# Automated packaging fulfilment line

## Who needs it
Online retailers pack mixed orders by hand, in stock boxes that are too large. Their fulfilment centres want a line that builds a fitted corrugated box round each order, closes it and labels it. Their own technicians will maintain it.

## Targets
- 850 orders an hour, every box a different size.
- Goods up to 10 kg; a full tote weighs up to 16 kg.
- Smallest box no larger than 300 x 240 x 70 mm; largest at least 500 x 340 x 240 mm.
- Two board widths stay loaded, and change over between orders without an operator.

## What it must fit
- Order totes: 600 x 400 x 350 mm, rim 40 mm deep. The floor slides out along the 400 mm side, and movable guides hold the goods in one corner.
- Tote conveyors at 1,050 mm; box take-away at 445 mm.
- Fanfold board, 500 to 1,000 mm wide and 3 to 7 mm thick, on 1,200 x 800 and 1,200 x 1,000 mm pallets.
- Floor space 20 x 5.5 m; 5 m clear height.
- Supply: 400 V three-phase, 32 kW in all; air at 6 bar.
- Delivered in sections of at most 2.5 t, for the site's fork truck.

## Surroundings and safety
- Dry warehouse with board dust.
- People walk and work beside the line. CE marking; emergency stops to ISO 13850.

## Making and cost
- 30 lines a year.
- Build cost under €650,000 a line.
- The maker is a machine builder that works mainly in steel. Its press brake bends at most 2 m, and there is no budget for moulds or press tools.

The designer's answer:

## What 4.2 seconds allows
At 850 orders an hour, a box leaves every 3,600 / 850 = 4.2 s. One station that cuts, folds, closes and labels in turn can't do that. So the work is spread along the board's path: feed, cross cut, cutting and creasing, forming, closing and labelling, each on a different order.

The loads are modest: a 16 kg tote, 10 kg of goods and light board. Speed decides the drives.

## Carrying the tote, not the goods
Picking items one by one takes several grips per order, and tipping the tote loses the packing arrangement. I carry the whole tote over the flat blank and pull out its floor. The goods fall less than 20 mm, and the box is folded round them.

A floor-standing robot arm would take the place of the lift table and belts below. A three-axis gantry leaves that floor free. Full totes come in on an inner roller lane, empty ones leave on an outer lane, and two spurs reach under the gantry.

Two wedge hooks lift the rim against four stops. Check valves keep them shut if the air is dumped. Forks pull the floor with 200 N; 10 kg at a friction of 0.5 needs 49 N, plus the floor's own drag.

## What the moving axes need
Moving masses are estimates: bridge 45 kg, carriage 15, column with gripper 46, tote 16.

- **Lift:** 62 kg weighs 608 N. The 2.4 Nm servo on a 20 mm lead gives about 680 N. A spring brake holds it.
- **Travel:** 122 kg with 1,400 N peak gives 11 m/s². A 2 kW servo drives a toothed belt through 5:1. At 2 m/s the bridge holds 244 J; the two shock absorbers at each end take 500 J.
- **Traverse:** 77 kg with 1,050 N peak gives 14 m/s². Its 154 J meet one 250 J absorber.
- **Plotter bridges:** about 44 kg with 1,100 N peak gives 25 m/s².
- **Lanes:** each motor roller pulls 2 Nm / 0.025 m = 80 N; a 16 kg tote at a rolling friction of 0.05 needs 8 N.

Rails are size 25 with wiped runners, because of the dust. The gantry bridge is a slotted 80 x 160 aluminium profile only 945 mm long.

## Two board widths, one knife
With one feed, every change of width would need rethreading. So the wide web runs on a deck at 1,100 mm and the narrow one in a channel at 975 mm, each with its own rubber-lagged nip. A ramp joins them before the knife. Towers with free-turning reels lift the webs from their stacks.

The cross cut is a circular knife with 1,100 mm of travel, so it clears a 1,000 mm web.

## A different blank every time
A cutting die suits one box size. Blades on the creasing bridges would add every cut to the heads' work. So four bridges only crease, two wheels across the board and two along it, while a 1.5 kW laser cuts from above. The wheels press on a 6 mm steel bed over seven ties, under a stainless wire belt that reflects what the laser sends through the board.

The supply limits this to one laser. It takes 12 kW of heat plus 1.5 kW of beam; with chiller 6, glue melter 4 and fan 0.75 that makes 24.3 kW. A second laser and chiller would bring it to 43.8 kW.

A 1.5 kW beam would burn through the clear acrylic roof. A 6 mm steel deck therefore closes the cutting room from wall to wall, and the source and scan head sit above it.

## Folding high, leaving low
The blank arrives at 1,100 mm and the box must leave near 445 mm. A ramp would tilt an open box, so a table lowers it 630 mm, held by four suction cups. A pusher moves it onto the closing belt.

Left- and right-handed ball screws keep the former centred. Vane actuators fold the walls and tuck the corners. Downstream, a press sets itself to the box's height, lays the lid down and folds its skirts. Hot-melt guns follow the box's width.

## Made without tools of its own
Thirty lines a year don't pay for moulds, and the cost aim favours stock sections:

- **Frames:** S235 tube, mostly 50, 80 and 100 mm, sawn, drilled in jigs, welded and painted. These sizes have 6 mm walls, so they take threads directly.
- **Covers:** 2 mm DC01, laser-cut and folded. On the 2,338 mm covers the flanges are notched back to 2,000 mm for the brake.
- **Machine plates:** mostly 15 mm aluminium, laser-cut and tapped.
- **Slides:** slotted 6063 profile, sawn and drilled.
- **Board chutes:** bare stainless sheet, folded or rolled.
- **Drums:** raw tube on turned discs, clamped to unwelded C45 shafts.

Five lengths of 50 mm tube serve many places. Rails come in three lengths and ball screws in two. Servos, gearboxes, guides, cylinders, rollers, laser, melter and labeller are bought.

## Cables that move
A plotter bridge travels 820 mm. Its energy chain needs 820 / 2 + π x 75 + 50 = 696 mm. Two servo cables and an air hose take 11 + 11 + 8 = 30 mm of its 48 mm width. Each head has a second chain, and the gantry has its own. The former and the press use hanging loops.

## Building and servicing it
1. Weld, paint and bolt the four cell frames together; the laser deck goes in before its roof ring.
2. Fit the control boxes, belts, cross cut, plotter and laser, then the former, press and gantry.
3. Add covers, lanes, feeds and towers. The towers are bolted to their ties on site.
4. Run the cables, load board and test the stop circuit.

Drums lift out upward from open slots. Four double doors give access, and every leaf has a locking switch. Five stop buttons, a light curtain at the exit and two scanners at the tote bay share three linked safety relays.

## Check against the brief
- **850 orders an hour: missed.** The former alone takes too long. Table down and up takes 1.26 s, pusher out and back 1.0, tote down and up 0.78, floor 0.37 and folding 0.3: 3.7 s at full speed. The blank's run-in, 2.2 m at 1.4 m/s, brings it to 5.3 s before any acceleration. The gantry's round trip leaves no room either: lifting 2.58 s, travel 0.72, traverse 0.35 and floor 0.37 make 4.0 s. The former's 5.3 s give 680 an hour at best, and cutting and creasing have still to be timed. A single table and a single gantry can't keep up, so the target stays open. Before release, a second former with its own table and gantry must take every other order, which gives each 2 x 4.2 = 8.4 s; whether it fits the 2.2 m of floor length left, the 7.7 kW and the cost, and whether blanks and boxes can pass the other former within that time, has to be worked out.
- **Goods 10 kg, tote 16 kg:** to be tested. The lift has 680 N against an estimated 608 N; the margin is small, and the masses must be weighed. If acceleration and friction bring the effective torque over a cycle above 2.4 Nm, the lift needs a larger servo.
- **Box sizes:** met by the adjustments, 270 x 210 to 560 x 380 mm, with 60 to 360 mm of height under the press; 300 x 240 x 70 and 500 x 340 x 240 are required. Width plus twice the height must stay within the 1,000 mm board; the largest required box needs 980.
- **Board range and automatic change of width:** two feeds provide it; to be tested at 3 and 7 mm.
- **Totes and conveyor heights:** met, at 1,050 and 445 mm, with the gripper drawn on the 600 x 400 x 350 mm tote.
- **Space:** met. 17.8 of 20 m long, 4.9 of 5.5 m wide with the chiller (5.0 with rear doors open), and 4.27 of 5 m high when a reel's tip points up.
- **32 kW:** to be tested; 7.7 kW remain for drives, glue guns and controls, but the servos are rated at over 20 kW together. What they draw at once over a cycle must be worked out before release.
- **Air at 6 bar:** met by the chosen cylinders, which at 5 bar still give 490 N at the pusher.
- **Sections under 2.5 t:** to be weighed. The line is planned at 8 t, its heaviest cell at about 2 t.
- **Dust:** wiped runners; to be tested. The laser can set dust and trim alight: its cell needs fire detection and extinguishing, which aren't in the model yet.
- **CE marking and emergency stops:** to be assessed. The pallets stand 4 to 7 m from the nearest stop button, and need one of their own. The stop circuit's performance level and the laser room's class have to be settled too.
- **Volume and cost:** no dedicated tooling stands in the way of 30 a year; cost is not worked out, and must be added up against the €650,000. Shared lengths, stock profiles and bought units serve it.

One spot sets the bay's width: the gripper's fork passes the bay's frame with 38 mm to spare at the pick-up line, and 33 mm at the end of the traverse. The shock absorber there gives by up to 25 mm more, so an overrun still leaves 8 mm; with that side of the frame 30 mm further in, it would drive the gripper 22 mm into the frame. The model doesn't have the second former yet: it still shows a single former, table and gantry.

design.py (build123d, millimetres) builds the pieces and their assembly, and ends with product, the parts list, where each made piece names the folder of its shop programs. Its other words: bodies: what moves as one, the first standing still; joins: how the copies of a body hold; joints: a tree, each at 0 in the pose drawn; stops: copies that meet at the end of a range; couples: gears, screws, belts and cables; cables: drawn only; order: each copy with the way it comes from, and how far; show: about six seconds of the product at work; yearly: how many are made in a year; spec: the ratings, loads, sizes and flows of such a product; drives: what moves each axis; tools: tool points with their payload. Part 1 of 8:

FILE: design.py
"""Automated packaging line that builds a box round each order: fanfold towers, board feeds, cross cut, laser and
creasing plotter, tote lanes, tote gantry, former, lid press, labeller and outfeed.
x runs along the line from the outfeed wall, y across it from the board's centre line; the board moves toward -x."""
import math
from contextlib import contextmanager
from itertools import product as product_of

from build123d import *


X, Y, Z = Vector(1, 0, 0), Vector(0, 1, 0), Vector(0, 0, 1)
CUT = Mode.SUBTRACT

# Materials and finishes
STEEL, SHEET, GALVANISED, STAINLESS, SHAFT_STEEL = "mild steel S235", "steel DC01", "galvanised steel DX51D", "stainless steel 304", "steel C45"
ALLOY, PROFILE_ALLOY, ACETAL = "aluminium 6061-T6", "aluminium 6063-T6", "acetal (POM)"
GREY, PALE, BLACK, WHITE = "#8f8d8d paint", "#a6a8aa paint", "#1b1515 paint", "#e4e2de paint"
ANODISED, BRIGHT, ZINC, BLACKENED, CLEAR = "aluminium", "steel", "zinc steel", "blackened steel", "clear"
MOTOR_BLACK, BLUE, BOARD_BROWN = "#202022 paint", "#1565b0 paint", "#8f7a50 card"

# Screws: all have a locking patch, or go in with thread locker
CAP, FLUSH, BUTTON, HEX = "ISO4762", "ISO10642", "ISO7380", "ISO4017"
HEADS = {CAP: "Cap screw", FLUSH: "Countersunk screw", BUTTON: "Button screw", HEX: "Hex screw"}
SCREW_LENGTHS = {CAP: {3: (10,), 4: (16,), 6: (12, 16, 20, 25, 40, 60, 90), 8: (16, 25, 60, 100), 10: (25,)},  # the lengths that are kept in stock
                 FLUSH: {6: (20, 25), 8: (30,)}, BUTTON: {5: (10, 16), 6: (10,)}, HEX: {8: (90,)}}
PITCH = {3: 0.5, 4: 0.7, 5: 0.8, 6: 1, 8: 1.25, 10: 1.5, 12: 1.75, 16: 2, 20: 2.5}
CLEARANCE = {3: 3.4, 4: 4.5, 5: 5.5, 6: 6.6, 8: 9, 10: 11, 12: 13.5}
HEAD_ACROSS = {3: 5.5, 4: 7, 5: 8.5, 6: 10, 8: 13, 10: 16, 12: 18}
NUTS = {3: (5.5, 2.4), 4: (7, 3.2), 5: (8, 4.7), 6: (10, 5.2), 8: (13, 6.8), 10: (16, 8.4), 12: (18, 10.8), 20: (30, 18)}  # across flats, height
LEAD_IN = 0.5  # chamfer on turned ends and bores
REACH = 120  # how far a piece is brought straight to its seat

# Stock sections: a wall is as thick as the largest screw that is tapped into it
TUBE_100 = dict(type="box", w=100, h=100, wall=6, r=10)
TUBE_80 = dict(type="box", w=80, h=80, wall=6, r=8)
TUBE_60 = dict(type="box", w=60, h=60, wall=6, r=8)
TUBE_50 = dict(type="box", w=50, h=50, wall=6, r=8)
TUBE_40 = dict(type="box", w=40, h=40, wall=5, r=7)
TUBE_30 = dict(type="box", w=30, h=30, wall=3, r=5)
SLOT_GRID = 40  # slotted profiles: slots 8 wide, cores for M8
SLOT = ((4, 0), (4, 4), (9, 4), (9, 6), (4, 11))  # half width, depth
CORE, HOLLOW = 6.8, 12  # the larger profiles are hollow so far to each side of their middle

# Parts that several stations share
CLEAT, CLEAT_WIDTH, CLEAT_HOLE = dict(type="angle", w=60, h=60, wall=6), 40, 38
SHAFT = 25
FLAT_30 = dict(type="rect", w=30, h=10)
ROUND_25, ROUND_20, ROUND_12 = (dict(type="round", d=d) for d in (SHAFT, 20, 12))
FLANGE_HOLES, FLANGE_FOOT, FLANGE_HEIGHT = 99, 15, 36  # two-bolt flange unit for a 25 shaft and M10 screws (ISO 3228)
GUIDED_BODY, GUIDED_FACE, GUIDED_STROKE = (100, 50, 70), 84, 30  # compact guided cylinder, bore 32
GUIDED_FORCE = (410, 480)  # N at 5 and at 6 bar
CLINCH_SHANK, CLINCH_BODY, CLINCH_TIGHT = (6.4, 2), (9, 3.5), 0.06  # self-clinching nut M5: diameter, height
FLANGE_UNIT, GUIDED_CYLINDER = "two-bolt flanged bearing unit 25, holes 99 apart for M10, sealed, with clamp collar", "compact guided air cylinder 32 x 30 with end switches"
RAIL, RUNNER, RUNNER_HOLES, RAIL_PITCH = (23, 22), (84, 48, 40), 35, 60  # profile rail size 25
RAIL_STOP, RAIL_LENGTHS, SPINDLE_LENGTHS = (CLEARANCE[6], ((24, 10),)), (280, 920, 1920), (720, 785)  # rails and ball screws are bought in these lengths
RUNNER_WIPER = 5  # so much of a runner may pass the end of its rail
ABSORBER, ABSORBER_ROD, ABSORBER_STROKE = (25, 118), 10, 25  # a shock absorber's diameter and whole length
ABSORBER_FOOT, ABSORBER_AXIS, ABSORBER_REACH = (56, 30, 38), 23, 60  # its foot block; its axis above the seat, and its tip from the foot's middle
MACHINE_PLATE, SHORT_POST, SLEEPER, SHORT_TIE, LONG_TIE, LONG_BEAM = 15, 170, 530, 330, 730, 1710  # the last five are lengths of tube 50 that serve in many places
SERVO_FLANGE, SERVO_HOLES, SERVO_LENGTH, GEARED_LENGTH = 80, 64, 170, 250
BALL_SCREW_D, JOURNAL, SCREW_LEAD = 20, 16, 20
SCREW_ASIDE, SCREW_UNDER = 85, 40  # the ball screw's axis, from the middle of the beam's rail face
BRACKET_LENGTH, END_BEARING = 110, (12, 44)  # the bearing at a screw's far end: its block and its foot
NUT_HOLDER, NUT_BODY, NUT_HOLES, HOLDER_HOLES, HOLDER_GRIP = (115, 70, 20), 36, 48, 44, 10
LOCKING_BUSH = (50, 20)  # keyless locking assembly 25 x 50: diameter, length
DRUM_TUBE, DRUM_DISC, DRUM_BELT = dict(type="tube", d=100, wall=5), (LOCKING_BUSH[0], ((89.7, LOCKING_BUSH[1]),)), 3  # the disc slips into the raw tube
DRUM_RADIUS = DRUM_TUBE["d"] / 2
DRUM_STUB, DRUM_STUBS = 62, {"Wide": 105, "Narrow": 105, "Outfeed": 75}  # a shaft beyond its tube: at a bearing, and at the end that fits a gearbox
WIDE_FACE, NARROW_FACE, OUTFEED_FACE = 1120, 320, 720
SIDE_PLATE, SIDE_Z, SIDE_ENDS, BED_SHEET = 10, (-67, 50), (95, 100), 3  # belt conveyors: side plate about the drum's axis
TAKE_UP, TAKE_UP_LUG = (230, 90, 12), (24, 30, 15)
TAKE_UP_JACK, TAKE_UP_SCREW = 9, 90  # the fully threaded jack screw: its axis from the side plate, and its length
CREASING_BED, CREASING_TIES, BED_GAP = 6, 7, 0.1  # the plotter's bed is the creasing wheels' anvil, and gives 0.3 under them
EJECTOR = (60, 24, 26)
WORM_HOLES = 144
TWIN_BODY, TWIN_FACE, TWIN_STROKE = (90, 40, 480), 497, 400  # twin-rod cylinder
LINEAR_GUIDE, BALL_SCREW = "linear guide, profile rail size 25 with wiped runner blocks", "ball screw 20 x 20 with flanged nut, ends machined"
SERVO, GEARED_SERVO = "servo motor 400 V 0.75 kW, 2.4 Nm, absolute encoder, holding brake", "servo motor 400 V 0.75 kW with planetary gearbox 5:1, absolute encoder"
SCREW_SUPPORT, WORM_DRIVE = "motor bracket with angular-contact bearing pair 16 and lock nut", "servo motor 400 V 1.5 kW with hollow-shaft worm gearbox 10:1 and clamp hub"
TWIN_CYLINDER = "twin-rod air cylinder 25 x 400 with end switches"

# Cell frames and enclosure
CELL_ENDS = (0, 2240, 4170, 6290, 8630)
CELLS = ("Closing", "Forming", "Plotter", "Cutting")
FRONT, REAR = -1090, 930
ROOF, RAISED_ROOF, BAND, SEAM, PLINTH, SKIRT = 2450, 2725, 2160, 1015, 350, 195
BASE_TOP = 300
BASE_BEARERS = ((800, 1750), (2530, 3050, 3270, 3620), (4400, 5850), (6750, 7700, 8380))
CELL_BOLTS, SOCKET_HOLE = 1400, 22  # two pairs of bolts join neighbouring cells; a spanner reaches each through the tube's far wall
FOOT_Y = ((-930, 400), (-560, 770))  # under a cell's left and right end
BAY_END, BAY_FRONT, BAY_LINTEL, BAY_SILL = 3600, -1930, 1610, 1080  # the gripper clears this end even with the traverse's shock absorber pressed in
BAY_POST_X, BAY_STAY = BAY_END + 30, dict(type="rect", w=20, h=50)  # the stays are flat, so that the gripper passes them
EXIT = (-525, 365)  # the opening for the boxes
BOARD_SLOT, TUNNEL = (1150, (1050, 1114)), (185, 1130, 1109, 50)  # the board's window: width, z; its tunnel: length, width, roof, skirt
SPUR_SILL = 945
CLOSING_ROOF_BARS = (1345, -740)
FORMING_ROOF_BAR = 0
SKIN, HEM, HEM_NOTCH, GAP = 2, 20, 56, 1  # covers: thickness, return flange, its notch for a post, joint between two
LONGEST_HEM = 2000
COVER_PLAY = 1.2  # of a screw in a cover's or tray's hole, for holes that lie up to 2 m apart
PANE, PANE_LAP, PANE_HOLE = 10, 26, 7.5  # wide holes let it grow with heat
PANE_RIB = (1900, 80)  # a clear rib bonded under each pane's edge where two meet without a bar
FOOT_PAD = (56, 110, 20)
DOOR_JAMB, DOOR_DEPTH, DOOR_GAP, DOOR_SILL = 70, 30, 4, 1110
HANDLE_LENGTH, HANDLE_D, HANDLE_STAND, HANDLE_POSTS, HANDLE_INSET = 630, 25, 55, 520, 65
HINGE_INSET, HINGE_PIN = 175, 12
DOORS = {("Cutting", False): DOOR_SILL, ("Closing", True): 712, ("Forming", True): DOOR_SILL, ("Plotter", True): DOOR_SILL}  # cell, at the rear: sill
DOOR_RAILS = {"Cutting": "Door rail", "Closing": "Closing door rail", "Forming": "Forming door rail", "Plotter": "Laser beam"}  # the tube under each pair of doors

# Tote lanes
LANE_TOP, LANE_WIDTH = 1050, 820
LANE_FRAME, LANE_GUIDE, LANE_END = (dict(type="box", w=50, h=h, wall=wall, r=wall + 2) for h, wall in ((90, 6), (30, 4), (120, 6)))
LANE_UNDERSIDE, GUIDE_TOP = 955, 1075
GUIDE_HOLE = 7.6  # for M6: it takes up the scatter of holes that lie metres apart
DECK_HOLE = 10  # for the laser's M8 screws, ISO 273 coarse
OUTER_LANE, INNER_LANE = (2280, -2465), (2975, -1635)  # where each begins, and its centre line
HEAD_SECTION, OUTER_TAIL, INNER_TAIL = 3785, 2865, 2240
LANE_STANDS = (665, 1505, 3545, 4025, 5620)
ROLLER_D, ROLLER_PITCH, ROLLER_AXLE, ROLLER_HEAD, BELT_GROOVES = 50, 62.5, 12, 43, (10, 20)
LANE_BETWEEN, SPUR_BETWEEN = LANE_WIDTH - 100, 404
ZONE = 16  # rollers to a motor roller
TRANSFER_AT, TRANSFER_PULLEY, TRANSFER_SPAN, STRIP_WIDTH = 330, (SHAFT, ((180, 64), (50, 18))), 470, 56
CROWN, SLIDER, SLIDER_BAR_Z = (0.5, 20), (50, 270, 3), 965  # a pulley's crown: height, length of each taper; the bed under a belt's top run: width, length, sheet
LANE_STOP = (710, 6, 40)  # a plate that stops and squares a tote on the inner transfer: length, sheet, width of its bar and arms
TRANSFER_AXIS, TRANSFER_HALF, TRANSFER_FLOOR = 962, 270, 850
TRANSFER_CHEEK, TRANSFER_BASE = (640, 145, 10), (2 * TRANSFER_HALF + 20, 220, 10)
TRANSFER_JACKS = 120  # between the two pairs of cylinders; cassette and full tote weigh 890 N
SPUR_END, SPUR_MOUTH, SPUR_GUIDE, SPUR_FLARE = -468, 8, 744, 13  # guides close in on a tote along the spur, and a bar stops it
TORQUE_TAB = (24, 50, 3)  # keeps a motor roller's axle from turning
LEG_FOOT, LEG_HEAD, LEG_BOTTOM, LEG_TIE_Z = (80, 80, 12), (180, 80, 8), 70, 400
SPLICE = (170, 50, 6)
EYES, EYE_LENGTH = (3290, 4090, 4980, 5850, 7130, 7910), 40
LEAD_SLEEVE, GROMMET, RUBBER_TIGHT = (8, 5, 38), (24, 20, 8), 0.6  # hole, bore, length; how much wider than its hole
REFLECTORS = (3110, 3840, 4740, 5600, 6850, 7610)  # on the outer lane, one for each of EYES
INNER_REFLECTORS, EYE_SKEW = (3850, 5510, 7630), 240
BUTTON_BOXES = (4610, 8080)
ARCH_X, ARCH_TOP, READER_Z = 6315, 1580, 1320
SPUR_BEARER_Y = -930
CABINET_X, CABINET_Y, CABINET_Z, CABINET_LIP, CABINET_SHEET = (6960, 7740), (-2840, -2540), (400, 905), 28, 2
CABINET_SIZE = tuple(b - a for a, b in (CABINET_X, CABINET_Y, CABINET_Z))
CABINET_RAILS_Y = (-2760, -2620)
ROLLER, MOTOR_ROLLER = "conveyor roller 50 with ribbed head, ball bearings and sprung axle", "motor roller 50, 24 V 50 W, 20:1, with Hall sensors and drive card"
SMALL_DRIVE = "hollow-shaft worm gear motor 48 V 150 W, 30:1, with encoder, built-in fieldbus drive and clamp hub"

# Tote gantry and totes
GANTRY_BEAMS, GANTRY_BEAM_Y, GANTRY_CROSS_Y = (2340, 3475), (-1875, 875), (-1835, -1400, 835)
GANTRY_UNDERSIDE = ROOF - 160
GANTRY_POSTS_X, GANTRY_REAR_POST = (2300, 3620), 780
CORBEL, CORBEL_INSET = (230, 190, 15), 70
GANTRY_TRAVEL, GANTRY_TRAVERSE, GANTRY_LIFT = (-600, 900), (-700, 5), (0, 500)  # the traverse runs 5 past each spur
BRIDGE_Y, BRIDGE_RUNNERS_Y, COLUMN_X = -470, (-555, -385), 3225
BRIDGE_END = (250, 155, MACHINE_PLATE)
CHAIN_LUG = ((50, 100), 80)  # under a bridge end, for the energy chain: its edges from the middle, and its height
GANTRY_PULLEY, GANTRY_BELT, PULLEYS_Y, BELT_Z = 62, (25, 3), (700, -1305), ROOF - 40  # AT10, 20 teeth
PULLEY_FLANGE, PULLEY_WIDTH, BELT_OUT, IDLER_THROW = (70, 1.5), 30, 20, 5  # the belt's middle from the idler's seat; the idler's pin is eccentric
BELT_CLAMP, CLAMP_PLATE, TRAVEL_CLAMP_Y, TRAVERSE_CLAMP_X = (60, 34, 34), 5, -402, 3240
GANTRY_MOTOR_PLATE, GANTRY_SPACER, GANTRY_SPACERS_Y = (175, 165, MACHINE_PLATE), (CLEARANCE[8], ((20, 40),)), (-70, 75)
GANTRY_MOTOR_HOLES, GANTRY_GEARBOX, GANTRY_MOTOR = 96, 130, 270
TRAVERSE_PULLEYS_X, TRAVERSE_BELT_Y, IDLER_PLATE_X = (3335, 2450), -385, 2473
TRAVERSE_PLATE, TRAVERSE_ARM = (90, 175, 10), (105, 235, 8)
CARRIAGE, CARRIAGE_X, CARRIAGE_Z = dict(type="rect", w=180, h=30), 3255, (2030, ROOF + 48)
CARRIAGE_SUNK = CARRIAGE["h"] - MACHINE_PLATE  # the depth of its counterbores
COLUMN_Z, LIFT_RUNNERS_Z, LIFT_NUT_Z, LIFT_BEARING_Z = (1490, 2485), (2080, 2240), 2200, 2280
HEAD_CAP, HEAD_HOOD = ((-55, 165), (-150, 55), 6), ((20, 130), (-97, -43, 40), 270, 2)  # from the column's axis: x, y, sheet; x, y of its front and its two ends, height, sheet
HEAD_LEAD = (SCREW_ASIDE, -68)  # where the lift's cable comes up through the cap
GRIPPER_PLATE, RIM_BLOCKS_Y, TOTE_RAISED = (450, 800, MACHINE_PLATE), 240, 4  # the hooks raise a tote this far, against the rim blocks
JAW, JAW_SHEET, JAW_WEDGE = (200, 19), 4, 30  # width, hook; the hook's slope
JAWS, JAW_FACE, JAW_SPARE = (("front jaw", -Y), ("rear jaw", Y)), 305, 3  # on a tote a jaw has this much stroke left, so that it presses
OPENER_STROKE, OPENER_Y, OPENER_AT, OPENER_X = 370, 370, 150, (-300, 205)
FINGER, FINGER_Z, FORK = (60, 5), 70, (32, 40, 3)  # its stem's width, sheet; on the floor's skirt; a prong's width, the bar's height, play at each prong
TOTE, TOTE_WALL, TOTE_RIM, TOTE_RIB, TOTE_FLOOR, TOTE_SKIRT = (400, 600, 350), 3, 40, 15, 6, 90
PICK_UP = (INNER_LANE[0] + TRANSFER_AT, -810)
WAITING_TOTES, RETURNING_TOTE = (4800, 8680), (OUTER_LANE[0] + TRANSFER_AT, -1525)
ORDER_SIZE = (280, 370, 180)  # the goods between a tote's guides
GANTRY_SERVO = "servo motor 400 V 2 kW with planetary gearbox 5:1, absolute multiturn encoder"
IDLER, RODLESS = "flanged idler pulley AT10, 20 teeth, on an eccentric ball-bearing pin", "rodless air cylinder 25 x 370 with ball guide and end switches"
CLAMP_SET = "toothed belt clamp AT10 x 25 with pressure plate"
VARY_TOTE = "order tote 600 x 400 x 350 with two guides and sliding floor"

# Cutting, forming and closing stations (inside the enclosure
BOARD_Z, BOX_Z, BOARD = 1100, 470, 1.5  # the board is drawn thinner than its 3 to 7
BELT_RISE = DRUM_RADIUS + DRUM_BELT
BED_Y, BED_TOP = 680, 1020
PLOTTER_BELT, CUTTING_BELT, BOX_BELT = (3700, 2450), (6450, 1610), (160, 2530)  # drive drum, centres
PLOTTER_BEAM, PLOTTER_REACH, PLOTTER_BRIDGES, BRIDGE_PITCH = (4150, 6200), (4300, 5900), (4450, 4870, 5290, 5710), 260
RACK_Y, RACK_Z, RACK_SIZE, RACK_PITCH_LINE, PINION = 758, 1000, 24, 22, 60  # module 2, 30 teeth; both are drawn to their pitch lines
PINION_Y, RACK_BAR = RACK_Y + PINION / 2 + 0.05, dict(type="rect", w=35, h=30)
BRIDGE_FOOT, BRIDGE_CAP, BRIDGE_POST_Y, MODULE_Z = (100, 135, 10), (116, 90, 10), 612, 1250
WHEELBASE, FOOT_INSIDE = 150, 95  # each foot of a bridge stands on two runners, which take the pinion's moment
MODULE_TABS = (50, 655)
HEAD_TRAVEL, HEAD_BRACKET, CREASING_WHEEL, KNIFE = (-550, 550), (70, 5), 83, 90  # a lowered wheel crushes the board to 1.5
LENGTHWISE_HEADS, WHEEL_ASIDE = (2, 3), (-10, 15)  # their wheels roll along the board; the others roll across it
CROSS_CUT_X, ANVIL, ANVIL_BAR, ANVIL_BAR_AT = 8380, (200, 1164, 10), dict(type="rect", w=80, h=30), -30
COUNTER_KNIFE, SHEAR_AT, STRIPPER = (40, 1130), -83.95, (83, 50, 12)  # its edge lies 0.05 from the blade's flat face; the foam ring: diameter, bore, width
WING, WING_X, WING_Y = (300, 118, 2), (6560, 8030), 410  # width, height, sheet
LASER_DECK, LASER_DECK_AT, LASER_WINDOW = (2070, 2010, 6), (sum(CELL_ENDS[2:4]) / 2, (FRONT + REAR) / 2, 2350), (5700, 150)
LASER_BEAMS_Y, DECK_NOTCH = (-1005, -80, 400, 830), 56  # the deck is notched for the posts and the fan's hangers
DECK_HOSES, DECK_LEADS_X = ((4420, 560), (4390, 620)), (4260, 4300, 4340)  # where the water hoses and the cables pass the deck
CORNER_LEADS = (CELL_ENDS[2] - 24, 870)  # fixed cables climb the rear posts here, beyond the bridges' reach
LASER_SOURCE, BEAM_BOX, SCAN_HEAD = ((4610, 5920), (480, 860), 264), ((6060, 6195), (-20, 860), 290), ((5360, 6055), (-20, 310), 264)
LASER_WALL_Z = (BOARD_Z + 15, ROOF - SKIN - 52)  # light-tight end walls of the laser's cell; the board passes under them
CHILLER, CHILLER_AT, CHILLER_ENTRY = (1000, 700, 1350), (6900, 1550), (6130, 620)  # it stands behind the cutting cell; its lines' x and z in the rear wall
FORMER_X, BOX_LENGTH, BOX_WIDTH = 2900, 300, 400  # the former as it is set
FORMER_LENGTH, FORMER_WIDTH = (-45, 40), (-65, 80)  # each side's travel: boxes 210 to 380 by 270 to 560
FORMER_BEAM_Y, FORMER_BEAM_X, FORMER_BEAM_TOP, FORMER_BRIDGE = 650, (2440, 3375), 811, 690
BRIDGE_SHOE, CORNER_PLATE = (84, 250, MACHINE_PLATE), (180, 94, MACHINE_PLATE)
BRIDGE_OUTSIDE, CORNER_OUTSIDE = 60, 55  # a bridge's and a corner runner's middle, from the box's wall
VANE_BODY, VANE_DISC, VANE_HOLES, VANE_SUNK, RISER = (46, 64), (44, 11), 36, 10, 25
FOLD_OFFSET, FOLDER_BELOW = 37, 5  # a folder's axis lies this far under its face and outside the crease; the blank comes in this far above the faces
FOLDER_SHEET, FOLDER_WEB, FOLDER_ROOT, FOLDER_LIP = 6, 69, 15, 30
FOLDER, END_FOLDER, LID_FOLDER = (120, 130), (190, 130), (190, 115)  # along the crease and out from it; the lid's sweeps 42 under the press plate
TUCKER, TUCKER_SHEET = (29, 113, (84, 190)), 4  # its face and its tip from its axis; from the wall's crease, which is 5 to 111 above the floor of a raised wall
FEED_WHEEL, FEED_WHEEL_AT, WHEEL_BRACKET = (80, 30), 105, (200, 138, 5)  # diameter, width; outside its beam; width, height, sheet
FEED_BEAM_X, FEED_BEAM_TOP = 3555, FORMER_BEAM_TOP + RUNNER[2] + MACHINE_PLATE + 80
SUCTION_HEAD, SUCTION_GAP = (64, 36, 5), 1  # its rim's and its face's diameter, and the height of the cone between them; the face lies this far under the tyres' tops
SUCTION_CUP, CUPS_X, CUPS_Y = (40, 70, 8), (-70, 50), (-90, 90)  # diameter, its flange's length and thickness; on the platen
PLATEN_RAMP, PLATEN_DIP = (20, 2), 6  # the angle of its leading edge, and the land under it; it waits this much lower while a blank runs in
RUN_IN, RUN_IN_SHEET, RUN_IN_RAMP = (-88, 160), 4, (60, 10)  # two blades from the belt's nose past the first wheels: their ends from the feed beam; the ramp's run and rise
SCRAP_AT, SCRAP_TRESTLES = (3885, -795, 640), 330  # a second cutting conveyor: its drive drum in plan, and the belt's top
SCRAP_CHUTE, SCRAP_WINDOW = (((FEED_BEAM_X + 25, BOARD_Z - 22), (FEED_BEAM_X + 25, 880), (3745, 690)), 1110), (320, (435, 525))
TABLE_LIFT, TABLE_BEAM, TABLE_BEAM_Z, TABLE_RUNNERS_Z, PLATEN = (0, BOARD_Z - BOX_Z), (2955, 460), (150, 1085), (930, 1020), (200, 260, 10)  # the smallest box is 210 x 270
PUSHER_BACK, PUSHER_Z, PUSHER_PLATE = 3612, 497, (240, 80, 5)
CLOSING_POST_Y, CONTROL_BOX_Z = 480, (1900, 2160)
PRESS_X, PRESS_ARM_Z, PRESS_STROKE, PRESS_COLUMN_Z = 1750, 1090, (-300, 0), (842, 842 + COLUMN_Z[1] - COLUMN_Z[0])  # column, rail and ball screw are the gantry lift's
PRESS_SEAT, PRESS_PLATE, PRESS_EAR = (165, 280, MACHINE_PLATE), (380, 250, 12), (170, 49)  # the side folders close in beside the plate
LID_CARRIAGE, LID_SKIRT = ((-130, 420), 94), 45  # the carriage's ends are measured from its rail
LID_GUN_AT = (2060, 80)  # x, and how far outside the box's wall
LABEL_X, LABEL_SEAT, LABEL_ARM_Z, LABEL_LINE = 800, (620, 620, 10), 1250, 77  # the label web's middle, from the seat's face
LABEL_PAD, PAD_LAYERS, PAD_RIM, LABELLER_BELOW = (150, 100), (8, 5, 7), 14, 28  # the back, and the face's hollow and skin; the labeller peels the label just under the face
PLOUGH_X, PLOUGH = 2065, (50, 200, 100, 6)  # its foot, its ramp's run and rise, sheet
GLUE_HEAD = (40, 135, 12)  # width, height, nozzle above its end
GLUE_X, GLUE_Z, BEAD_OUTSIDE = GANTRY_POSTS_X[1] + 65, 1220, 30  # the beads are laid as the blank enters the former, this far outside the side creases: the middle of the lowest box's corner flaps
GUN_CARRIAGE, GUN_DROP = (200, 104, MACHINE_PLATE), 55  # a gun hangs this far under its rail
MELTER_AT = (1275, 640)  # behind the rear doors
FINISHED_BOX, FINISHED_BOX_X, BLANK, BLANK_X = (300, 400, 190), 230, (1400, 900), 7350
BOX_RUN, BLANK_RUN = 1100, BLANK_X - FORMER_X  # how far the finished box and the blank are carried
BLANK_TO_PLOTTER = 2250
LINEAR_MODULE = "toothed-belt linear actuator 80 x 1100 with 0.75 kW servo motor, 3:1, absolute encoder, guide trough and tow lug"
RACK_SET, VANE = "rack and pinion set, module 2, 30 teeth, with clamp hub", "rotary vane air actuator 90 degrees, 10 Nm, with end switches"
TOOL_WHEEL, LASER = "tool wheel on a ball-bearing pin", "sealed CO2 laser 400 V 1.5 kW with beam guide, shutter and three-axis scan head"
HUB_MOTOR = "rubber-tyred hub motor wheel 80, 24 V 25 W, with encoder and drive card"
LABELLER = "print-and-apply labeller 24 V for labels 100 x 150"

# Fanfold towers, board feeds, outfeed and fume duct
TOWER_Y, MAST, TOWER_FOOT = 805, 1130, (200, 200, 10)
TOWERS = ((11930, 3450, 3250, 2350, 15), (13380, 3080, 2860, 1960, 0), (15240, 3800, 3580, 2680, 0))  # x, height, axle, cross bar, turn of the reel
TOWER_TIES_Z, TOWER_STUB_X = (325, 2260, 290), 16210
REEL_RADIUS, REEL_BAR, REEL_THICK, REEL_APART, REEL_ROD = 660, 38, 12, 680, 900
REEL_HUB = (SHAFT, ((110, 15), (50, 25)))
GUIDE_ARMS_Z, GUIDE_ARM, GUIDE_REACH = (2200, 1850), 610, 490
GUIDE_DISC, GUIDE_DISCS_Y = (20, ((140, 16), (44, 20))), (-240, -120, 120, 240)
MAST_ROD_Z = 3610
NIP_SLEEVE, NIPS = 5, ((9200, BOARD_Z), (10100, 975))  # x and the board's height: upper channel, lower channel
NIP_RADIUS, NIP_SQUEEZE = DRUM_RADIUS + NIP_SLEEVE, 0.5
NIP_SLIDE, NIP_SLOTS, NIP_SETTING = (230, 70, 12), 190, 8  # the upper roller is set to the board in hand
NIP_GUARD, NIP_GUARD_SLOT = 81, (-1, 9)  # two bars on each side of a nip, with a slot that a finger can't pass
BEARING_PAD = (140, 44, 10)
INFEED_X, INFEED_Y, INFEED_TOP = (8690, 9660), 800, 1345
INFEED_SIDE = (320, 330)
TROUGH_X, TROUGH_Z, TROUGH_BASE, TROUGH_FEET_X = (9720, 11900), (862, 1110), 200, (9900, 11720)
INFEED_INSIDE, TROUGH_INSIDE = WIDE_FACE / 2 + 5, TOWER_Y - 30  # from the centre line to the side plates
FEED_FLOOR, CHUTE_SHEET, CHUTE_WIDTH, SHEET_SCREWS, DECK_Z = (840, 1120), 2, 1536, 520, BOARD_Z - 3
DECK, DECK_BARS = ((11895, DECK_Z), (10490, DECK_Z)), (22, 630, 1010, -22)  # the second bar lies under the upper chute's foot
LOWER_FLOOR, MERGE_RAMP = ((9985, 971), (9145, 971)), ((9260, 945), (8434, 1097))  # they lead the lower channel's board up to the cross cut
UPPER_CHUTE, CHUTE_FOOT = ((11915, 1740), (11310, DECK_Z + CHUTE_SHEET)), 70  # x and z from its top down
CHUTE_THROAT, CHUTE_WING = (1490, 1100), (25, 245, 60, 25)  # between the wings at the top and the bottom; a wing's width there, how far its tip runs on, its angle
LOWER_CHUTE, LOWER_CHUTE_RADII = ((13360, 1225), (13360, 900), (13050, 780), (12690, 345)), (80, 600)
LOOP_PAN, LOOP_PAN_RADII = ((12680, 335), (12400, 390), (11850, 390), (11350, 212)), (1800, 1800)
CHUTE_CHEEK = ((13345, 875), (13345, 965), (13020, 1010), (12750, 895), (12440, 470), (12680, 358), (12745, 400))  # x and z of its corners
PAN_CHEEK = ((11470, 235), (11800, 235), (11900, 205), (12350, 205), (12600, 345))  # its lower edge
HOLD_DOWN_X, HOLD_DOWN_Z, HOLD_DOWN_ARM, HOLD_DOWN_WHEEL, HOLD_DOWN_Y = 10385, 1181.5, 405, 160, 355
HOLD_DOWN_BLOCK, HOLD_DOWN_FOOT, SECOND_ROD = (60, 145, 32), 45, 55  # the foot lies against the trough's side; the second rod lies this far under the first
ARM_BLOCK, ARM_SCREWS, ARM_SHEET, COLLAR = (90, 60, 36), 64, 6, (45, 15)
SIDE_GUIDE, SIDE_GUIDE_Z, SIDE_GUIDE_Y = (180, 45, 20), (-130, 55), 503  # length, cut corners, thickness; from the upper rod; set 3 clear of the web's edge
PALLET_HEIGHT, STACKS = 144, (((15300, 16450), 1000, 1830), ((13450, 14560), 650, 1130))  # x, width, top
WIDE_WEB = ((16450, 1830), (15860, 2670)), ((13400, 3990),), ((11800, 2340), (11200, BOARD_Z), (CROSS_CUT_X - 80, BOARD_Z))
NARROW_WEB = ((14560, 1130), (13930, 2020)), ((13170, 2200), (13040, 980), (12500, 700), (11700, 430), (11100, 730), (10450, NIPS[1][1]), (9900, NIPS[1][1]))
SPLICE_LAP = 100  # where a web lies on its stack
OUTFEED_BELT, OUTFEED_Y, OUTFEED_TOP, OUTFEED_SKIRT = (-1220, 1215), -65, 445, -105  # its tail lies close under the box belt's end
OUTFEED_STANDS_X, OUTFEED_FOOT = (-1215, -60), dict(type="rect", w=40, h=30)
OUTFEED_POST_X, OUTFEED_POST_Z, OUTFEED_ARM_END, OUTFEED_GUIDE = -1045, (155, 1030), 420, (490, 160, 5)
FAN_AT, FAN_RADIUS, FAN_HEIGHT, DUCT = (5310, -1290, 2150), 205, 210, dict(type="tube", d=125, wall=1.5)
DUCT_DOWN, DUCT_ENTRY_Z, DUCT_RISER, DUCT_BEND = (5240, -1205), 1210, (4480, 3110), 110  # the drop stands clear of a tote that runs along the far guide
DUCT_RUN_Y, DUCT_RUN, FAN_SCREWS = -1240, 375, 170  # a second run reaches in to the board's edge
FANFOLD, FUME_FAN, GUIDE_WHEEL = "fanfold corrugated board", "centrifugal fume fan 400 V 0.75 kW with two clamp collars 125", "guide wheel 160 on a ball-bearing pin"

# Control boxes and electrics (inside the enclosure
CONTROL_BOX, BOX_SHEET, BOX_LIP = (1580, 740, CONTROL_BOX_Z[1] - CONTROL_BOX_Z[0]), 2, 28
MAIN_BOX_AT, DRIVE_BOX_AT = (1160, 480, CONTROL_BOX_Z[0]), (7110, 0, BASE_TOP)
BOX_WINDOW, ENTRY_FLANGE = (150, 200, 270), (14, 14)  # the cable entry in each end: width, height, y of its middle; its flange's width and thickness
ENTRY_PLAY = 0.5  # all round its spigot
BOX_FAN, BOX_FAN_HOLES, BOX_FAN_Y = (120, 25), 105, -187.5
DEVICE_TAB, DEVICE_FRONT = (14, 3), -320  # every device stands on two tabs
DEVICES = {"Main switch": (90, 120, 130), "Circuit breakers": (100, 130, 90), "Contactor": (70, 130, 125), "Safety relay": (68, 110, 120), "Controller": (160, 250, 110), "Remote I O": (120, 100, 75),
           "Supply 24 V": (85, 130, 130), "Supply 48 V": (85, 130, 130), "Servo drive": (130, 380, 205), "Valve terminal": (190, 130, 80)}  # width, depth, height
LANE_BOARD, LANE_BOARD_HOLES, BOARD_POST = (150, 70, 2.4), (140, 60), 25
SENSOR_PITCH, SENSOR_TERMINALS = 18, (-44, -27)  # terminals on the lane board: pitch, and the first one's place
LANE_BOARD_AT, CABINET_ENTRY = (200, 300), (7400, 805)  # on the cabinet's back wall; the cable entry's x and z
BOX_SCREWS, BOX_HATCH = ((-360, 590), (-150, 300)), (-400, 460, 150, 25)  # the hatch behind the breakers: x, its opening's length and height, its lap
TRAY, TRAY_Y, TRAY_PITCH = (1800, 70, 90, 2), 858, 14  # length, width, height, sheet; on the rear base rails
ISOLATOR_AT, TRUNK_PITCH, REAR_BUTTONS = (2500, 600), 40, (("Forming", 2350), ("Plotter", 5000), ("Infeed", 9450))
SERVO_CABLE, POWER_CABLE, SIGNAL_CABLE, SENSOR_CABLE = (11, "black rubber"), (13, "black rubber"), (7, "#55585c rubber"), (4, "black rubber")
MAINS_CABLE, EARTH_WIRE = (17, "black rubber"), (6, "#9bb52b plastic")  # 5 x 10 mm2, and 10 mm2
ROLLER_CABLE, WATER_HOSE = (9, "black rubber"), (19, "#1f4f8c rubber")  # 2 x 4 mm2 with a fieldbus pair; bore 13
AIR_HOSE, THIN_HOSE, GLUE_HOSE = (8, "#33475c plastic"), (6, "#33475c plastic"), (18, "black rubber")
BEND = 5  # bend radius, in diameters
CURTAIN, CURTAIN_Z = (28, 30, 560), 456  # one bar of the light curtain behind the exit: width, depth, length; its lowest beam passes just over the belt
SCANNER, SCANNER_HEAD, SCANNER_Z = (100, 50, 100), (70, 30), 1790  # behind the bay's lintel: the body, and the head with its window
CHAIN = (GANTRY_POSTS_X[0] + (TUBE_80["w"] + TRAY[1]) / 2, 2080, 2230)  # the gantry's energy chain: x, and the heights of its two runs
CHAIN_BAND, CHAIN_Y = (24, "black plastic"), (-300, -950)  # 64 wide, radius 75; its fixed end and its bend; it is drawn as a flat cable
CHAIN_RADIUS, CHAIN_SPARE = 75, 50  # the chains of the bridges and heads; a run stays this long at the end of the travel
CHAIN_END, CHAIN_SCREWS = (50, 60, 3), 24  # their end bracket: length, width, sheet
TOW_ARM, TOW_SCREWS, TOW_LAP = (70, 125, 47, 5), 40, 12  # width, from its screws to its shelf, from its back to the chain's middle, sheet
FOOT_EDGE, TOW_Z = PINION_Y + SERVO_FLANGE / 2 + 2, BED_TOP + RUNNER[2] + BRIDGE_FOOT[2] / 2  # a bridge's tow arm hangs on its rear foot's edge
BRIDGE_CHAINS = ((-Y, -X), (Y, -X), (-Y, X), (Y, X))  # each bridge's tray, seen from the tow arms, and the way to its chain's bend
CHAIN_TRAYS_Y, CHAIN_TRAYS_Z = FOOT_EDGE + TOW_ARM[3] / 2, TOW_Z - TOW_ARM[1] - 2 * CHAIN_RADIUS - CHAIN_BAND[0] - TRAY[3]  # between the two trays, and under them
TRAY_ARMS_X, TRAY_SCREWS = (BASE_BEARERS[2][0], sum(PLOTTER_REACH) / 2, BASE_BEARERS[2][1]), 60
MODULE_TROUGH = ((-690, 40), 15)  # guides a head's chain on top of its module: y, height
HEAD_TOW = (-40.1, 80 + TRAY[3] + 2 * CHAIN_RADIUS - TOW_ARM[1])  # x and z of the tow arm's seat on a module's slide
BRIDGE_LEADS_Y, PANEL_LEAD_Y = 856, 917  # a bridge's leads rise between its foot and the door rail; the stop button's passes behind the trays


# ---------------------------------------------------------------- features
def block(xs, ys, zs, mode=Mode.ADD, radius=0):
    """A box between pairs of coordinates; radius rounds its upright edges."""
    with BuildSketch(Plane.XY.offset(min(zs)), mode=Mode.PRIVATE) as plan:
        with Locations((sum(xs) / 2, sum(ys) / 2)):
            size = abs(xs[1] - xs[0]), abs(ys[1] - ys[0])
            RectangleRounded(*size, radius) if radius else Rectangle(*size)
    extrude(plan.sketch, amount=abs(zs[1] - zs[0]), dir=Z, mode=mode)


def rod(d, start, way, length, mode=Mode.ADD):
    with Locations(pose(start, way)):
        Cylinder(d / 2, length, align=(Align.CENTER, Align.CENTER, Align.MIN), mode=mode)


def plate(length, width, thickness, middle=(0, 0)):
    """A plate on z = 0 with its corners rounded."""
    block(both(length / 2, middle[0]), both(width / 2, middle[1]), (0, thickness), radius=min(5, width / 5))


def prism(corners, plane, depth, radius=0, mode=Mode.ADD):
    """A polygon on a plane, drawn out along its normal."""
    with BuildSketch(plane, mode=Mode.PRIVATE) as shape:
        Polygon(*corners, align=None)
        if radius:
            fillet(shape.vertices(), radius)
    extrude(shape.sketch, amount=depth, dir=plane.z_dir, mode=mode)


def beside(path, distance):
    """The path's corners, moved sideways to its left."""
    ways = [(Vector(b) - Vector(a)).normalized() for a, b in zip(path, path[1:])]
    normals = [Vector(-w.Y, w.X) for w in ways]
    pairs = zip(normals[:1] + normals, normals + normals[-1:])
    return [tuple(Vector(p) + (a + b) * (distance / (1 + a.dot(b))))[:2] for p, (a, b) in zip(path, pairs)]


def folded(path, thickness, plane, span, radii=()):
    """Sheet that lies left of a path on a plane, from one end of span to the other. Bends have an inner radius of one thickness, or are rolled to radii."""
    other = beside(path, thickness)
    with BuildSketch(plane.offset(span[0]), mode=Mode.PRIVATE) as section:
        Polygon(*path, *other[::-1], align=None)
        for k in range(1, len(path) - 1):
            turns_left = (Vector(path[k]) - Vector(path[k - 1])).cross(Vector(path[k + 1]) - Vector(path[k])).Z > 0
            for corner, outer in ((path[k], turns_left), (other[k], not turns_left)):
                fillet(section.vertices().sort_by_distance(corner)[0], (radii[k - 1] if radii else thickness) + thickness * outer)
    extrude(section.sketch, amount=span[1] - span[0], dir=plane.z_dir)


def turned_outline(steps):
    """(radius, z) along the outside of a stepped ring, from z = 0 up, with a lead-in at each end."""
    corners, z = [], 0
    for d, length in steps:
        corners += [(d / 2, z), (d / 2, z + length)]
        z += length
    (r0, _), (r1, _) = corners[0], corners[-1]
    return [(r0 - LEAD_IN, 0), (r0, LEAD_IN), *corners[1:-1], (r1, z - LEAD_IN), (r1 - LEAD_IN, z)]


def ring(bore, steps):
    """A turned ring: its bore, and (diameter, length) from the large end on."""
    outside, r = turned_outline(steps), bore / 2
    top = outside[-1][1]
    with BuildSketch(Plane.XZ, mode=Mode.PRIVATE) as half:
        Polygon(*outside, (r + LEAD_IN, top), (r, top - LEAD_IN), (r, LEAD_IN), (r + LEAD_IN, 0), align=None)
    revolve(half.sketch, Axis.Z)


def slotted(across, along):
    """Section of a slotted profile that is so many grid squares across and along."""
    w, h = across * SLOT_GRID, along * SLOT_GRID
    xs, ys = ([SLOT_GRID * (k + 0.5) - size / 2 for k in range(n)] for n, size in ((across, w), (along, h)))
    slot = [(-a, b) for a, b in SLOT] + list(SLOT[::-1])
    outline = []
    for (c, s), spots, half, out in (((1, 0), xs, w / 2, h / 2), ((0, 1), ys, h / 2, w / 2), ((-1, 0), xs, w / 2, h / 2), ((0, -1), ys, h / 2, w / 2)):
        side = [(2 - half, -out), *((u + a, b - out) for u in spots for a, b in slot), (half - 2, -out)]
        outline += [(c * u - s * v, s * u + c * v) for u, v in side]
    holes = [[(round(x + CORE / 2 * math.cos(k * math.pi / 6), 2), round(y + CORE / 2 * math.sin(k * math.pi / 6), 2)) for k in range(12)] for x in xs for y in ys]
    if across > 1 and along > 1:
        holes += [[(-26, y), (-10, y - HOLLOW), (10, y - HOLLOW), (26, y), (10, y + HOLLOW), (-10, y + HOLLOW)] for y in (v + SLOT_GRID / 2 for v in ys[:-1])]
    return dict(type="polygon", w=w, h=h, outline=outline, holes=holes)


SLOTTED_40, SLOTTED_40_80, SLOTTED_80, SLOTTED_80_160 = slotted(1, 1), slotted(1, 2), slotted(2, 2), slotted(2, 4)


def outline_of(section):
    """The sketch of a stock section."""
    kind, wall = section["type"], section.get("wall")
    with BuildSketch(mode=Mode.PRIVATE) as shape:
        if kind == "box":
            RectangleRounded(section["w"], section["h"], section["r"])
            RectangleRounded(section["w"] - 2 * wall, section["h"] - 2 * wall, section["r"] - wall, mode=CUT)
        elif kind == "rect":
            Rectangle(section["w"], section["h"])
        elif kind == "angle":
            Polygon((0, 0), (section["w"], 0), (section["w"], wall), (wall, wall), (wall, section["h"]), (0, section["h"]), align=None)
        elif kind == "polygon":
            Polygon(*section["outline"], align=None)
            for void in section["holes"]:
                Polygon(*void, align=None, mode=CUT)
        else:
            Circle(section["d"] / 2)
            if wall:
                Circle(section["d"] / 2 - wall, mode=CUT)
    return shape.sketch


def wall_under(solid, at, way, d):
    """How thick the metal is under a hole's mouth, where it is thickest round the hole."""
    place, walls = pose(at, Vector(way)), []
    for aside in ((0.48 * d, 0), (-0.48 * d, 0), (0, 0.48 * d), (0, -0.48 * d)):
        start = (place * Pos(*aside)).position
        depths = sorted((start - hit).dot(Vector(way)) for hit, _ in solid.find_intersection_points(Axis(start, way)))
        walls.append(next((v for v in depths if v > 0.9), 0))
    return max(walls)


def drill(piece, name):
    """The holes that the layout's screws, axles and cables need in a piece. A thread runs through thin metal, and is blind in thick."""
    blank, cuts = piece.part, {}
    for at, way, d, depth, kind in HOLES[name]:
        if kind == "tapped":
            wall = wall_under(blank, at, way, d)
            kind, depth = ("through", round(wall, 2)) if wall < depth + 7 * PITCH[d] + 2 else ("blind", depth + 2 * PITCH[d])
        cuts.setdefault((d, depth, kind), []).append(pose(at, Vector(way)))
        DRILLED.setdefault(name, {})[at, way, d] = depth, kind
    down = (Align.CENTER, Align.CENTER, Align.MAX)
    for (d, depth, kind), places in cuts.items():
        with Locations(*places):
            Cylinder(d / 2, depth + (0.5 if kind == "through" else 0), align=down, mode=CUT)
            if kind == "sunk":
                head = 2.24 * next(m for m, size in CLEARANCE.items() if size == d) + 0.1
                Cone(d / 2, head / 2, (head - d) / 2, align=down, mode=CUT)
        if kind == "blind":
            core, deeper = round(d - PITCH[d], 1), depth + 2 * PITCH[d]
            with Locations(*places):
                Cylinder(core / 2, deeper, align=down, mode=CUT)
            with Locations(*(place * Pos(0, 0, -deeper) for place in places)):
                Cone(0, core / 2, 0.3 * core, align=down, mode=CUT)


def socket(across, top, depth):
    with BuildSketch(Plane.XY.offset(top), mode=Mode.PRIVATE) as key:
        RegularPolygon(across / 2, 6, major_radius=False)
    extrude(key.sketch, amount=-depth, mode=CUT)


def cap_screw(d, length):
    with BuildPart() as piece:
        rod(d, (0, 0, 0), -Z, length)
        rod(HEAD_ACROSS[d], (0, 0, 0), Z, d)
        socket(0.8 * d, d, 0.55 * d)
    return piece.part


def button_screw(d, length):
    with BuildPart() as piece:
        rod(d, (0, 0, 0), -Z, length)
        Cone(0.875 * d, 0.45 * d, 0.55 * d, align=(Align.CENTER, Align.CENTER, Align.MIN))
        socket(0.62 * d, 0.55 * d, 0.35 * d)
    return piece.part


def countersunk_screw(d, length):
    with BuildPart() as piece:
        rod(d, (0, 0, 0), -Z, length)
        Cone(d / 2, 1.12 * d, 0.62 * d, align=(Align.CENTER, Align.CENTER, Align.MAX))
        socket(0.62 * d, 0, 0.4 * d)
    return piece.part


def hex_screw(d, length):
    with BuildPart() as piece:
        rod(d, (0, 0, 0), -Z, length)
        with BuildSketch():
            RegularPolygon(NUTS[d][0] / 2, 6, major_radius=False)
        extrude(amount=0.66 * d)
    return piece.part


def set_screw(d, length):
    with BuildPart() as piece:
        rod(d, (0, 0, 0), -Z, length)
        socket(d / 2, 0, d / 2)
    return piece.part


def hex_nut(d):
    across, height = NUTS[d]
    with BuildPart() as piece:
        with BuildSketch():
            RegularPolygon(across / 2, 6, major_radius=False)
            Circle(d / 2, mode=CUT)
        extrude(amount=height)
    return piece.part


def endless_belt(centres, wheel, width, thickness):
    """A belt round two wheels, one at the origin and one along x."""
    with BuildSketch(mode=Mode.PRIVATE) as loop:
        with Locations((centres / 2, 0)):
            SlotCenterToCenter(centres, wheel + 2 * thickness)
            SlotCenterToCenter(centres, wheel, mode=CUT)
    extrude(loop.sketch, amount=width / 2, both=True)

# ---------------------------------------------------------------- pieces: parts that several stations share
def guide_rail(length):
    width, height = RAIL
    block((0, length), both(width / 2), (0, height))
    for y in both(width / 2):
        block((0, length), both(3, y), (9, 15), CUT)


def screw_spindle(length):
    """The journal points along +z from the bearing's face; the thread is drawn plain."""
    rod(BALL_SCREW_D, (0, 0, 0), -Z, length)
    rod(JOURNAL, (0, 0, 0), Z, 60)


def servo_body(across, zs, socket_at=None):
    """A square housing with its corners cut back for the flange screws, and its cable socket toward -x."""
    a, b = across / 2, across * 0.18
    prism([(a, -b), (a, b), (b, a), (-b, a), (-a, b), (-a, -b), (-b, -a), (b, -a)], Plane.XY.offset(zs[0]), zs[1] - zs[0])
    if socket_at:
        rod(22, (0, 0, socket_at), -X, a + 18)


def conveyor_side(centres, under=SIDE_Z[0]):
    """A side plate about the drive drum's axis; the drums drop into its slots."""
    block((-SIDE_ENDS[0], centres + SIDE_ENDS[1]), (under, SIDE_Z[1]), (0, SIDE_PLATE), radius=25)
    block(both(14), (-14, SIDE_Z[1]), (0, SIDE_PLATE), CUT)
    block(both(26, centres), (-14, SIDE_Z[1]), (0, SIDE_PLATE), CUT)


def make_runner():
    length, width, top = RUNNER
    with BuildPart() as piece:
        block(both(length / 2), both(width / 2), (5, top))
        block(both(length / 2), both(RAIL[0] / 2 + 0.05), (0, RAIL[1] + 0.05), CUT)
        for side in (-1, 1):
            block(both(length / 2), (side * (RAIL[0] / 2 - 2.95), side * 13), (9.05, 14.95))
        drill(piece, "Runner")
    return piece.part


def make_rail_stop():
    with BuildPart() as piece:
        ring(*RAIL_STOP)
        drill(piece, "Rail stop")
    return piece.part


def make_shock_absorber():
    """The rod's tip is on x = 0 and the foot's seat on z = 0. At the end of the stroke, the body's face is the fixed stop."""
    (across, length), (foot, width, height) = ABSORBER, ABSORBER_FOOT
    with BuildPart() as piece:
        block(both(foot / 2, ABSORBER_REACH), both(width / 2), (0, height))
        rod(across, (ABSORBER_STROKE, 0, ABSORBER_AXIS), X, length - ABSORBER_STROKE)
        rod(ABSORBER_ROD, (0, 0, ABSORBER_AXIS), X, ABSORBER_STROKE)
        drill(piece, "Shock absorber")
    return piece.part


def make_servo():
    with BuildPart() as piece:
        plate(SERVO_FLANGE, SERVO_FLANGE, 10)
        servo_body(SERVO_FLANGE, (10, SERVO_LENGTH), SERVO_LENGTH - 30)
        rod(JOURNAL + 0.1, (0, 0, 0), Z, 30, CUT)
        drill(piece, "Servo")
    return piece.part


def make_servo_shaft():
    with BuildPart() as piece:
        rod(JOURNAL, (0, 0, 30), -Z, 72)
    return piece.part


def make_geared_servo():
    with BuildPart() as piece:
        plate(SERVO_FLANGE, SERVO_FLANGE, 10)
        rod(74, (0, 0, 10), Z, 70)
        servo_body(SERVO_FLANGE, (80, GEARED_LENGTH), GEARED_LENGTH - 30)
        rod(20.1, (0, 0, 0), Z, 30, CUT)
        drill(piece, "Geared servo")
    return piece.part


def make_geared_shaft():
    with BuildPart() as piece:
        rod(20, (0, 0, 30), -Z, 80)
    return piece.part


def make_motor_bracket():
    with BuildPart() as piece:
        block((-40, SCREW_ASIDE - 40), both(40), (0, BRACKET_LENGTH))
        block((-40, 33), both(26), (25, BRACKET_LENGTH - 14), CUT)
        rod(30.1, (0, 0, 0), Z, BRACKET_LENGTH, CUT)
        rod(44, (0, 0, BRACKET_LENGTH), -Z, 14, CUT)
        rod(34.1, (0, 0, 8), Z, 9, CUT)
        drill(piece, "Motor bracket")
    return piece.part


def make_support_bearing():
    with BuildPart() as piece:
        rod(30, (0, 0, 0), Z, 25)
        rod(34, (0, 0, 8.05), Z, 8.9)
        rod(JOURNAL, (0, 0, 0), Z, 25, CUT)
    return piece.part


def make_screw_end_bearing():
    thickness, foot = END_BEARING
    with BuildPart() as piece:
        block((-20, SCREW_ASIDE - 40), both(20), (0, thickness))
        block((SCREW_ASIDE - 52, SCREW_ASIDE - 40), both(20), (-foot, 0))
        rod(BALL_SCREW_D + 0.1, (0, 0, 0), Z, thickness, CUT)
        drill(piece, "Screw end bearing")
    return piece.part


def make_coupling():
    with BuildPart() as piece:
        rod(40, (0, 0, 0), Z, 50)
        rod(JOURNAL, (0, 0, 0), Z, 50, CUT)
    return piece.part


def make_ball_nut():
    with BuildPart() as piece:
        rod(NUT_HOLES + 12, (0, 0, 0), -Z, 10)
        rod(NUT_BODY, (0, 0, 0), Z, 30)
        rod(BALL_SCREW_D + 0.1, (0, 0, -10), Z, 40, CUT)
        drill(piece, "Ball nut")
    return piece.part


def make_nut_holder():
    length, width, thickness = NUT_HOLDER
    with BuildPart() as piece:
        block((80 - length, 80), both(width / 2), (0, thickness), radius=4)
        rod(NUT_BODY + 0.1, (0, 0, 0), Z, thickness, CUT)
        drill(piece, "Nut holder")
    return piece.part


def make_drum_disc():
    with BuildPart() as piece:
        ring(*DRUM_DISC)
    return piece.part


def make_locking_bush():
    outside, length = LOCKING_BUSH
    with BuildPart() as piece:
        rod(outside, (0, 0, 0), Z, length)
        rod(SHAFT, (0, 0, 0), Z, length, CUT)
        with Locations((0, 0, length)), PolarLocations((outside + SHAFT) / 4, 8):
            Cylinder(2.5, 6, mode=CUT)
    return piece.part


def make_take_up_slide():
    length, width, thickness = TAKE_UP
    with BuildPart() as piece:
        plate(length, width, thickness, (-40, 0))
        rod(SHAFT + 3, (0, 0, 0), Z, thickness, CUT)
        for y in both(25):
            with BuildSketch():
                with Locations((-115, y)):
                    SlotCenterToCenter(24, CLEARANCE[8])
            extrude(amount=thickness, mode=CUT)
        drill(piece, "Take-up slide")
    return piece.part


def make_take_up_lug():
    with BuildPart() as piece:
        block(both(TAKE_UP_LUG[0] / 2), (0, TAKE_UP_LUG[1]), (0, TAKE_UP_LUG[2]))
        drill(piece, "Take-up lug")
    return piece.part


def make_worm_gearbox():
    with BuildPart() as piece:
        block(both(WORM_HOLES / 2 + 16), (-45, 45), (0, FLANGE_FOOT), radius=14)
        block((-55, 55), (-100, 48), (0, 100), radius=20)
        rod(80, (0, 0, 100), Z, 8)
        for x in (-38, 38):
            block(both(5, x), (-88, 36), (100, 106))
        rod(40.1, (0, 0, 0), Z, 108, CUT)
        drill(piece, "Worm gearbox")
    return piece.part


def make_worm_servo():
    with BuildPart() as piece:
        block((-45, 45), (-300, -100), (8, 98), radius=6)
        rod(22, (0, -300, 53), -Y, 18)
    return piece.part


def make_worm_hub():
    with BuildPart() as piece:
        rod(40, (0, 0, 2), Z, 106)
        rod(SHAFT, (0, 0, 0), Z, 108, CUT)
    return piece.part


def make_twin_cylinder():
    width, depth, length = TWIN_BODY
    with BuildPart() as piece:
        block(both(width / 2), (0, depth), (0, length), radius=4)
        for x in both(28):
            rod(16.1, (x, depth / 2, 10), Z, length, CUT)
        drill(piece, "Twin cylinder")
    return piece.part


def make_twin_rods():
    width, depth, length = TWIN_BODY
    with BuildPart() as piece:
        block(both(width / 2), (2, depth - 2), (length + 2, TWIN_FACE), radius=4)
        for x in both(28):
            rod(16, (x, depth / 2, 10), Z, length - 8)
        drill(piece, "Twin rods")
    return piece.part


def make_clinch_nut():
    """The knurl and undercut that the sheet flows into are drawn as a plain tight shank"""
    with BuildPart() as piece:
        rod(CLINCH_SHANK[0] + CLINCH_TIGHT, (0, 0, 0), -Z, CLINCH_SHANK[1])
        rod(CLINCH_BODY[0], (0, 0, 0), Z, CLINCH_BODY[1])
        drill(piece, "Clinch nut")
    return piece.part


def make_flange_housing():
    with BuildPart() as piece:
        prism([(-73, 0), (0, -38), (73, 0), (0, 38)], Plane.XY, FLANGE_FOOT, 11)
        rod(62, (0, 0, 0), Z, 27)
        rod(40.1, (0, 0, 0), Z, 27, CUT)
        rod(44.1, (0, 0, 10), Z, 8, CUT)
        drill(piece, "Flange housing")
    return piece.part


def make_flange_insert():
    with BuildPart() as piece:
        rod(40, (0, 0, 2), Z, FLANGE_HEIGHT - 2)
        rod(44, (0, 0, 10.05), Z, 7.9)
        rod(SHAFT, (0, 0, 0), Z, FLANGE_HEIGHT, CUT)
    return piece.part


def make_guided_cylinder():
    width, depth, length = GUIDED_BODY
    with BuildPart() as piece:
        block(both(width / 2), (0, depth), (0, length), radius=4)
        for x in (-38, 0, 38):
            rod(16.1, (x, depth / 2, 4), Z, length, CUT)
        drill(piece, "Guided cylinder")
    return piece.part


def make_guided_slide():
    width, depth, length = GUIDED_BODY
    with BuildPart() as piece:
        block(both(width / 2), (3, depth - 3), (length + 2, GUIDED_FACE), radius=4)
        for x in (-38, 0, 38):
            rod(16, (x, depth / 2, 4), Z, length - 2)
        drill(piece, "Guided slide")
    return piece.part


def make_ejector():
    length, width, height = EJECTOR
    with BuildPart() as piece:
        block(both(length / 2), both(width / 2), (0, height), radius=3)
        rod(14, (length / 2, 0, height / 2), X, 20)  # silencer
        drill(piece, "Ejector")
    return piece.part


# ---------------------------------------------------------------- pieces: cell frames and enclosure
def folded_cover(width, height):
    """A cover whose face lies on y = 0, with return flanges at top and bottom that are notched for the posts."""
    folded([(HEM, height), (0, height), (0, 0), (HEM, 0)], SKIN, Plane.YZ, both(width / 2))
    for end, z in product_of(both(width / 2), (0, height)):
        block(both(max(HEM_NOTCH, (width - LONGEST_HEM) / 2), end), (-1, HEM + 1), both(2 * SKIN + 1, z), CUT)


def make_machine_foot():
    with BuildPart() as piece:
        Cone(60, 45, 25, align=(Align.CENTER, Align.CENTER, Align.MIN))
        rod(30, (0, 0, 25), Z, 20)
        rod(20, (0, 0, 45), Z, 185)
    return piece.part


def make_foot_pad():
    with BuildPart() as piece:
        plate(*FOOT_PAD)
        drill(piece, "Foot pad")
    return piece.part


def make_pane_rib():
    with BuildPart() as piece:
        block(both(PANE_RIB[0] / 2), (0, PANE_RIB[1]), (0, PANE))
    return piece.part


def make_entry_tunnel():
    """Roof and skirts over the feed ramp: the way to the knife narrows to under 20, more than 120 before the blade.."""
    length, width, _, skirt = TUNNEL
    with BuildPart() as piece:
        folded([(width / 2, -skirt), (width / 2, SKIN), (-width / 2, SKIN), (-width / 2, -skirt)], SKIN, Plane.YZ, (-length, -10))
        folded([(-20, 0), (0, 0), (0, 70)], SKIN, Plane.XZ, both(width / 2 - 10))
        drill(piece, "Entry tunnel")
    return piece.part


def door_leaf(width, height):
    folded([(DOOR_DEPTH, height / 2), (0, height / 2), (0, -height / 2), (DOOR_DEPTH, -height / 2)], SKIN, Plane.YZ, (0, width))
    for x, z in product_of((0, width), both(height / 2)):
        block(both(40, x), (-1, DOOR_DEPTH + 1), both(2 * SKIN + 1, z), CUT)


def make_door_handle():
    with BuildPart() as piece:
        rod(HANDLE_D, (-HANDLE_LENGTH / 2, 0, HANDLE_STAND), X, HANDLE_LENGTH)
        for x in both(HANDLE_POSTS / 2):
            rod(16, (x, 0, 0), Z, HANDLE_STAND)
        drill(piece, "Door handle")
    return piece.part


def make_door_tag():
    with BuildPart() as piece:
        block(both(11), both(24), (0, 30), radius=3)
        drill(piece, "Door tag")
    return piece.part


def make_hinge_leaf():
    with BuildPart() as piece:
        block((-45, -8), (-30, 30), (0, 5))
        for y in (-30, 12):
            block((-9, 0), (y, y + 18), (0, 5))
            rod(HINGE_PIN, (0, y, 6), Y, 18)
            block((-9, 1), (y, y + 18), (5, 20))
        for y in (-30, 23):  # the lugs that the open door meets
            block((0, 6), (y, y + 7), (13, 20))
        rod(6, (0, -13, 6), Y, 26)
        drill(piece, "Hinge leaf")
    return piece.part


def make_hinge_wing():
    with BuildPart() as piece:
        block((8, 35), both(22), (0, 5))
        block((0, 9), (-11.7, 11.7), (0, 5))
        rod(HINGE_PIN, (0, -11.7, 6), Y, 23.4)
        rod(6.25, (0, -12, 6), Y, 24, CUT)
        drill(piece, "Hinge wing")
    return piece.part


# ---------------------------------------------------------------- pieces: tote lanes
def roller_shell(between):
    rod(ROLLER_D, (0, 0, 4), Z, between - 8)
    for groove in BELT_GROOVES:
        rod(ROLLER_D, (0, 0, between - groove - 4.2), Z, 8.4, CUT)
        rod(ROLLER_HEAD, (0, 0, between - groove - 4.2), Z, 8.4)


def roller_axle(between, collar=3.8):
    rod(ROLLER_AXLE, (0, 0, -10), Z, between + 20)
    for z in (0, between - collar):
        rod(18, (0, 0, z), Z, collar)


def motor_axle(between):
    width, length, thickness = TORQUE_TAB
    roller_axle(between)
    block(both(width / 2), (0, length), (between - thickness, between))


def make_lane_roller():
    """Shell and axle in one"""
    with BuildPart() as piece:
        roller_shell(LANE_BETWEEN)
        roller_axle(LANE_BETWEEN, 4)
    return piece.part


def make_spur_roller():
    """Shell and axle in one"""
    with BuildPart() as piece:
        roller_shell(SPUR_BETWEEN)
        roller_axle(SPUR_BETWEEN, 4)
    return piece.part


def make_lane_motor_roller():
    with BuildPart() as piece:
        roller_shell(LANE_BETWEEN)
        rod(ROLLER_AXLE + 0.1, (0, 0, 0), Z, LANE_BETWEEN, CUT)
    return piece.part


def make_lane_motor_axle():
    with BuildPart() as piece:
        motor_axle(LANE_BETWEEN)
        drill(piece, "Lane motor axle")
    return piece.part


def make_spur_motor_roller():
    with BuildPart() as piece:
        roller_shell(SPUR_BETWEEN)
        rod(ROLLER_AXLE + 0.1, (0, 0, 0), Z, SPUR_BETWEEN, CUT)
    return piece.part


def make_spur_motor_axle():
    with BuildPart() as piece:
        motor_axle(SPUR_BETWEEN)
        drill(piece, "Spur motor axle")
    return piece.part
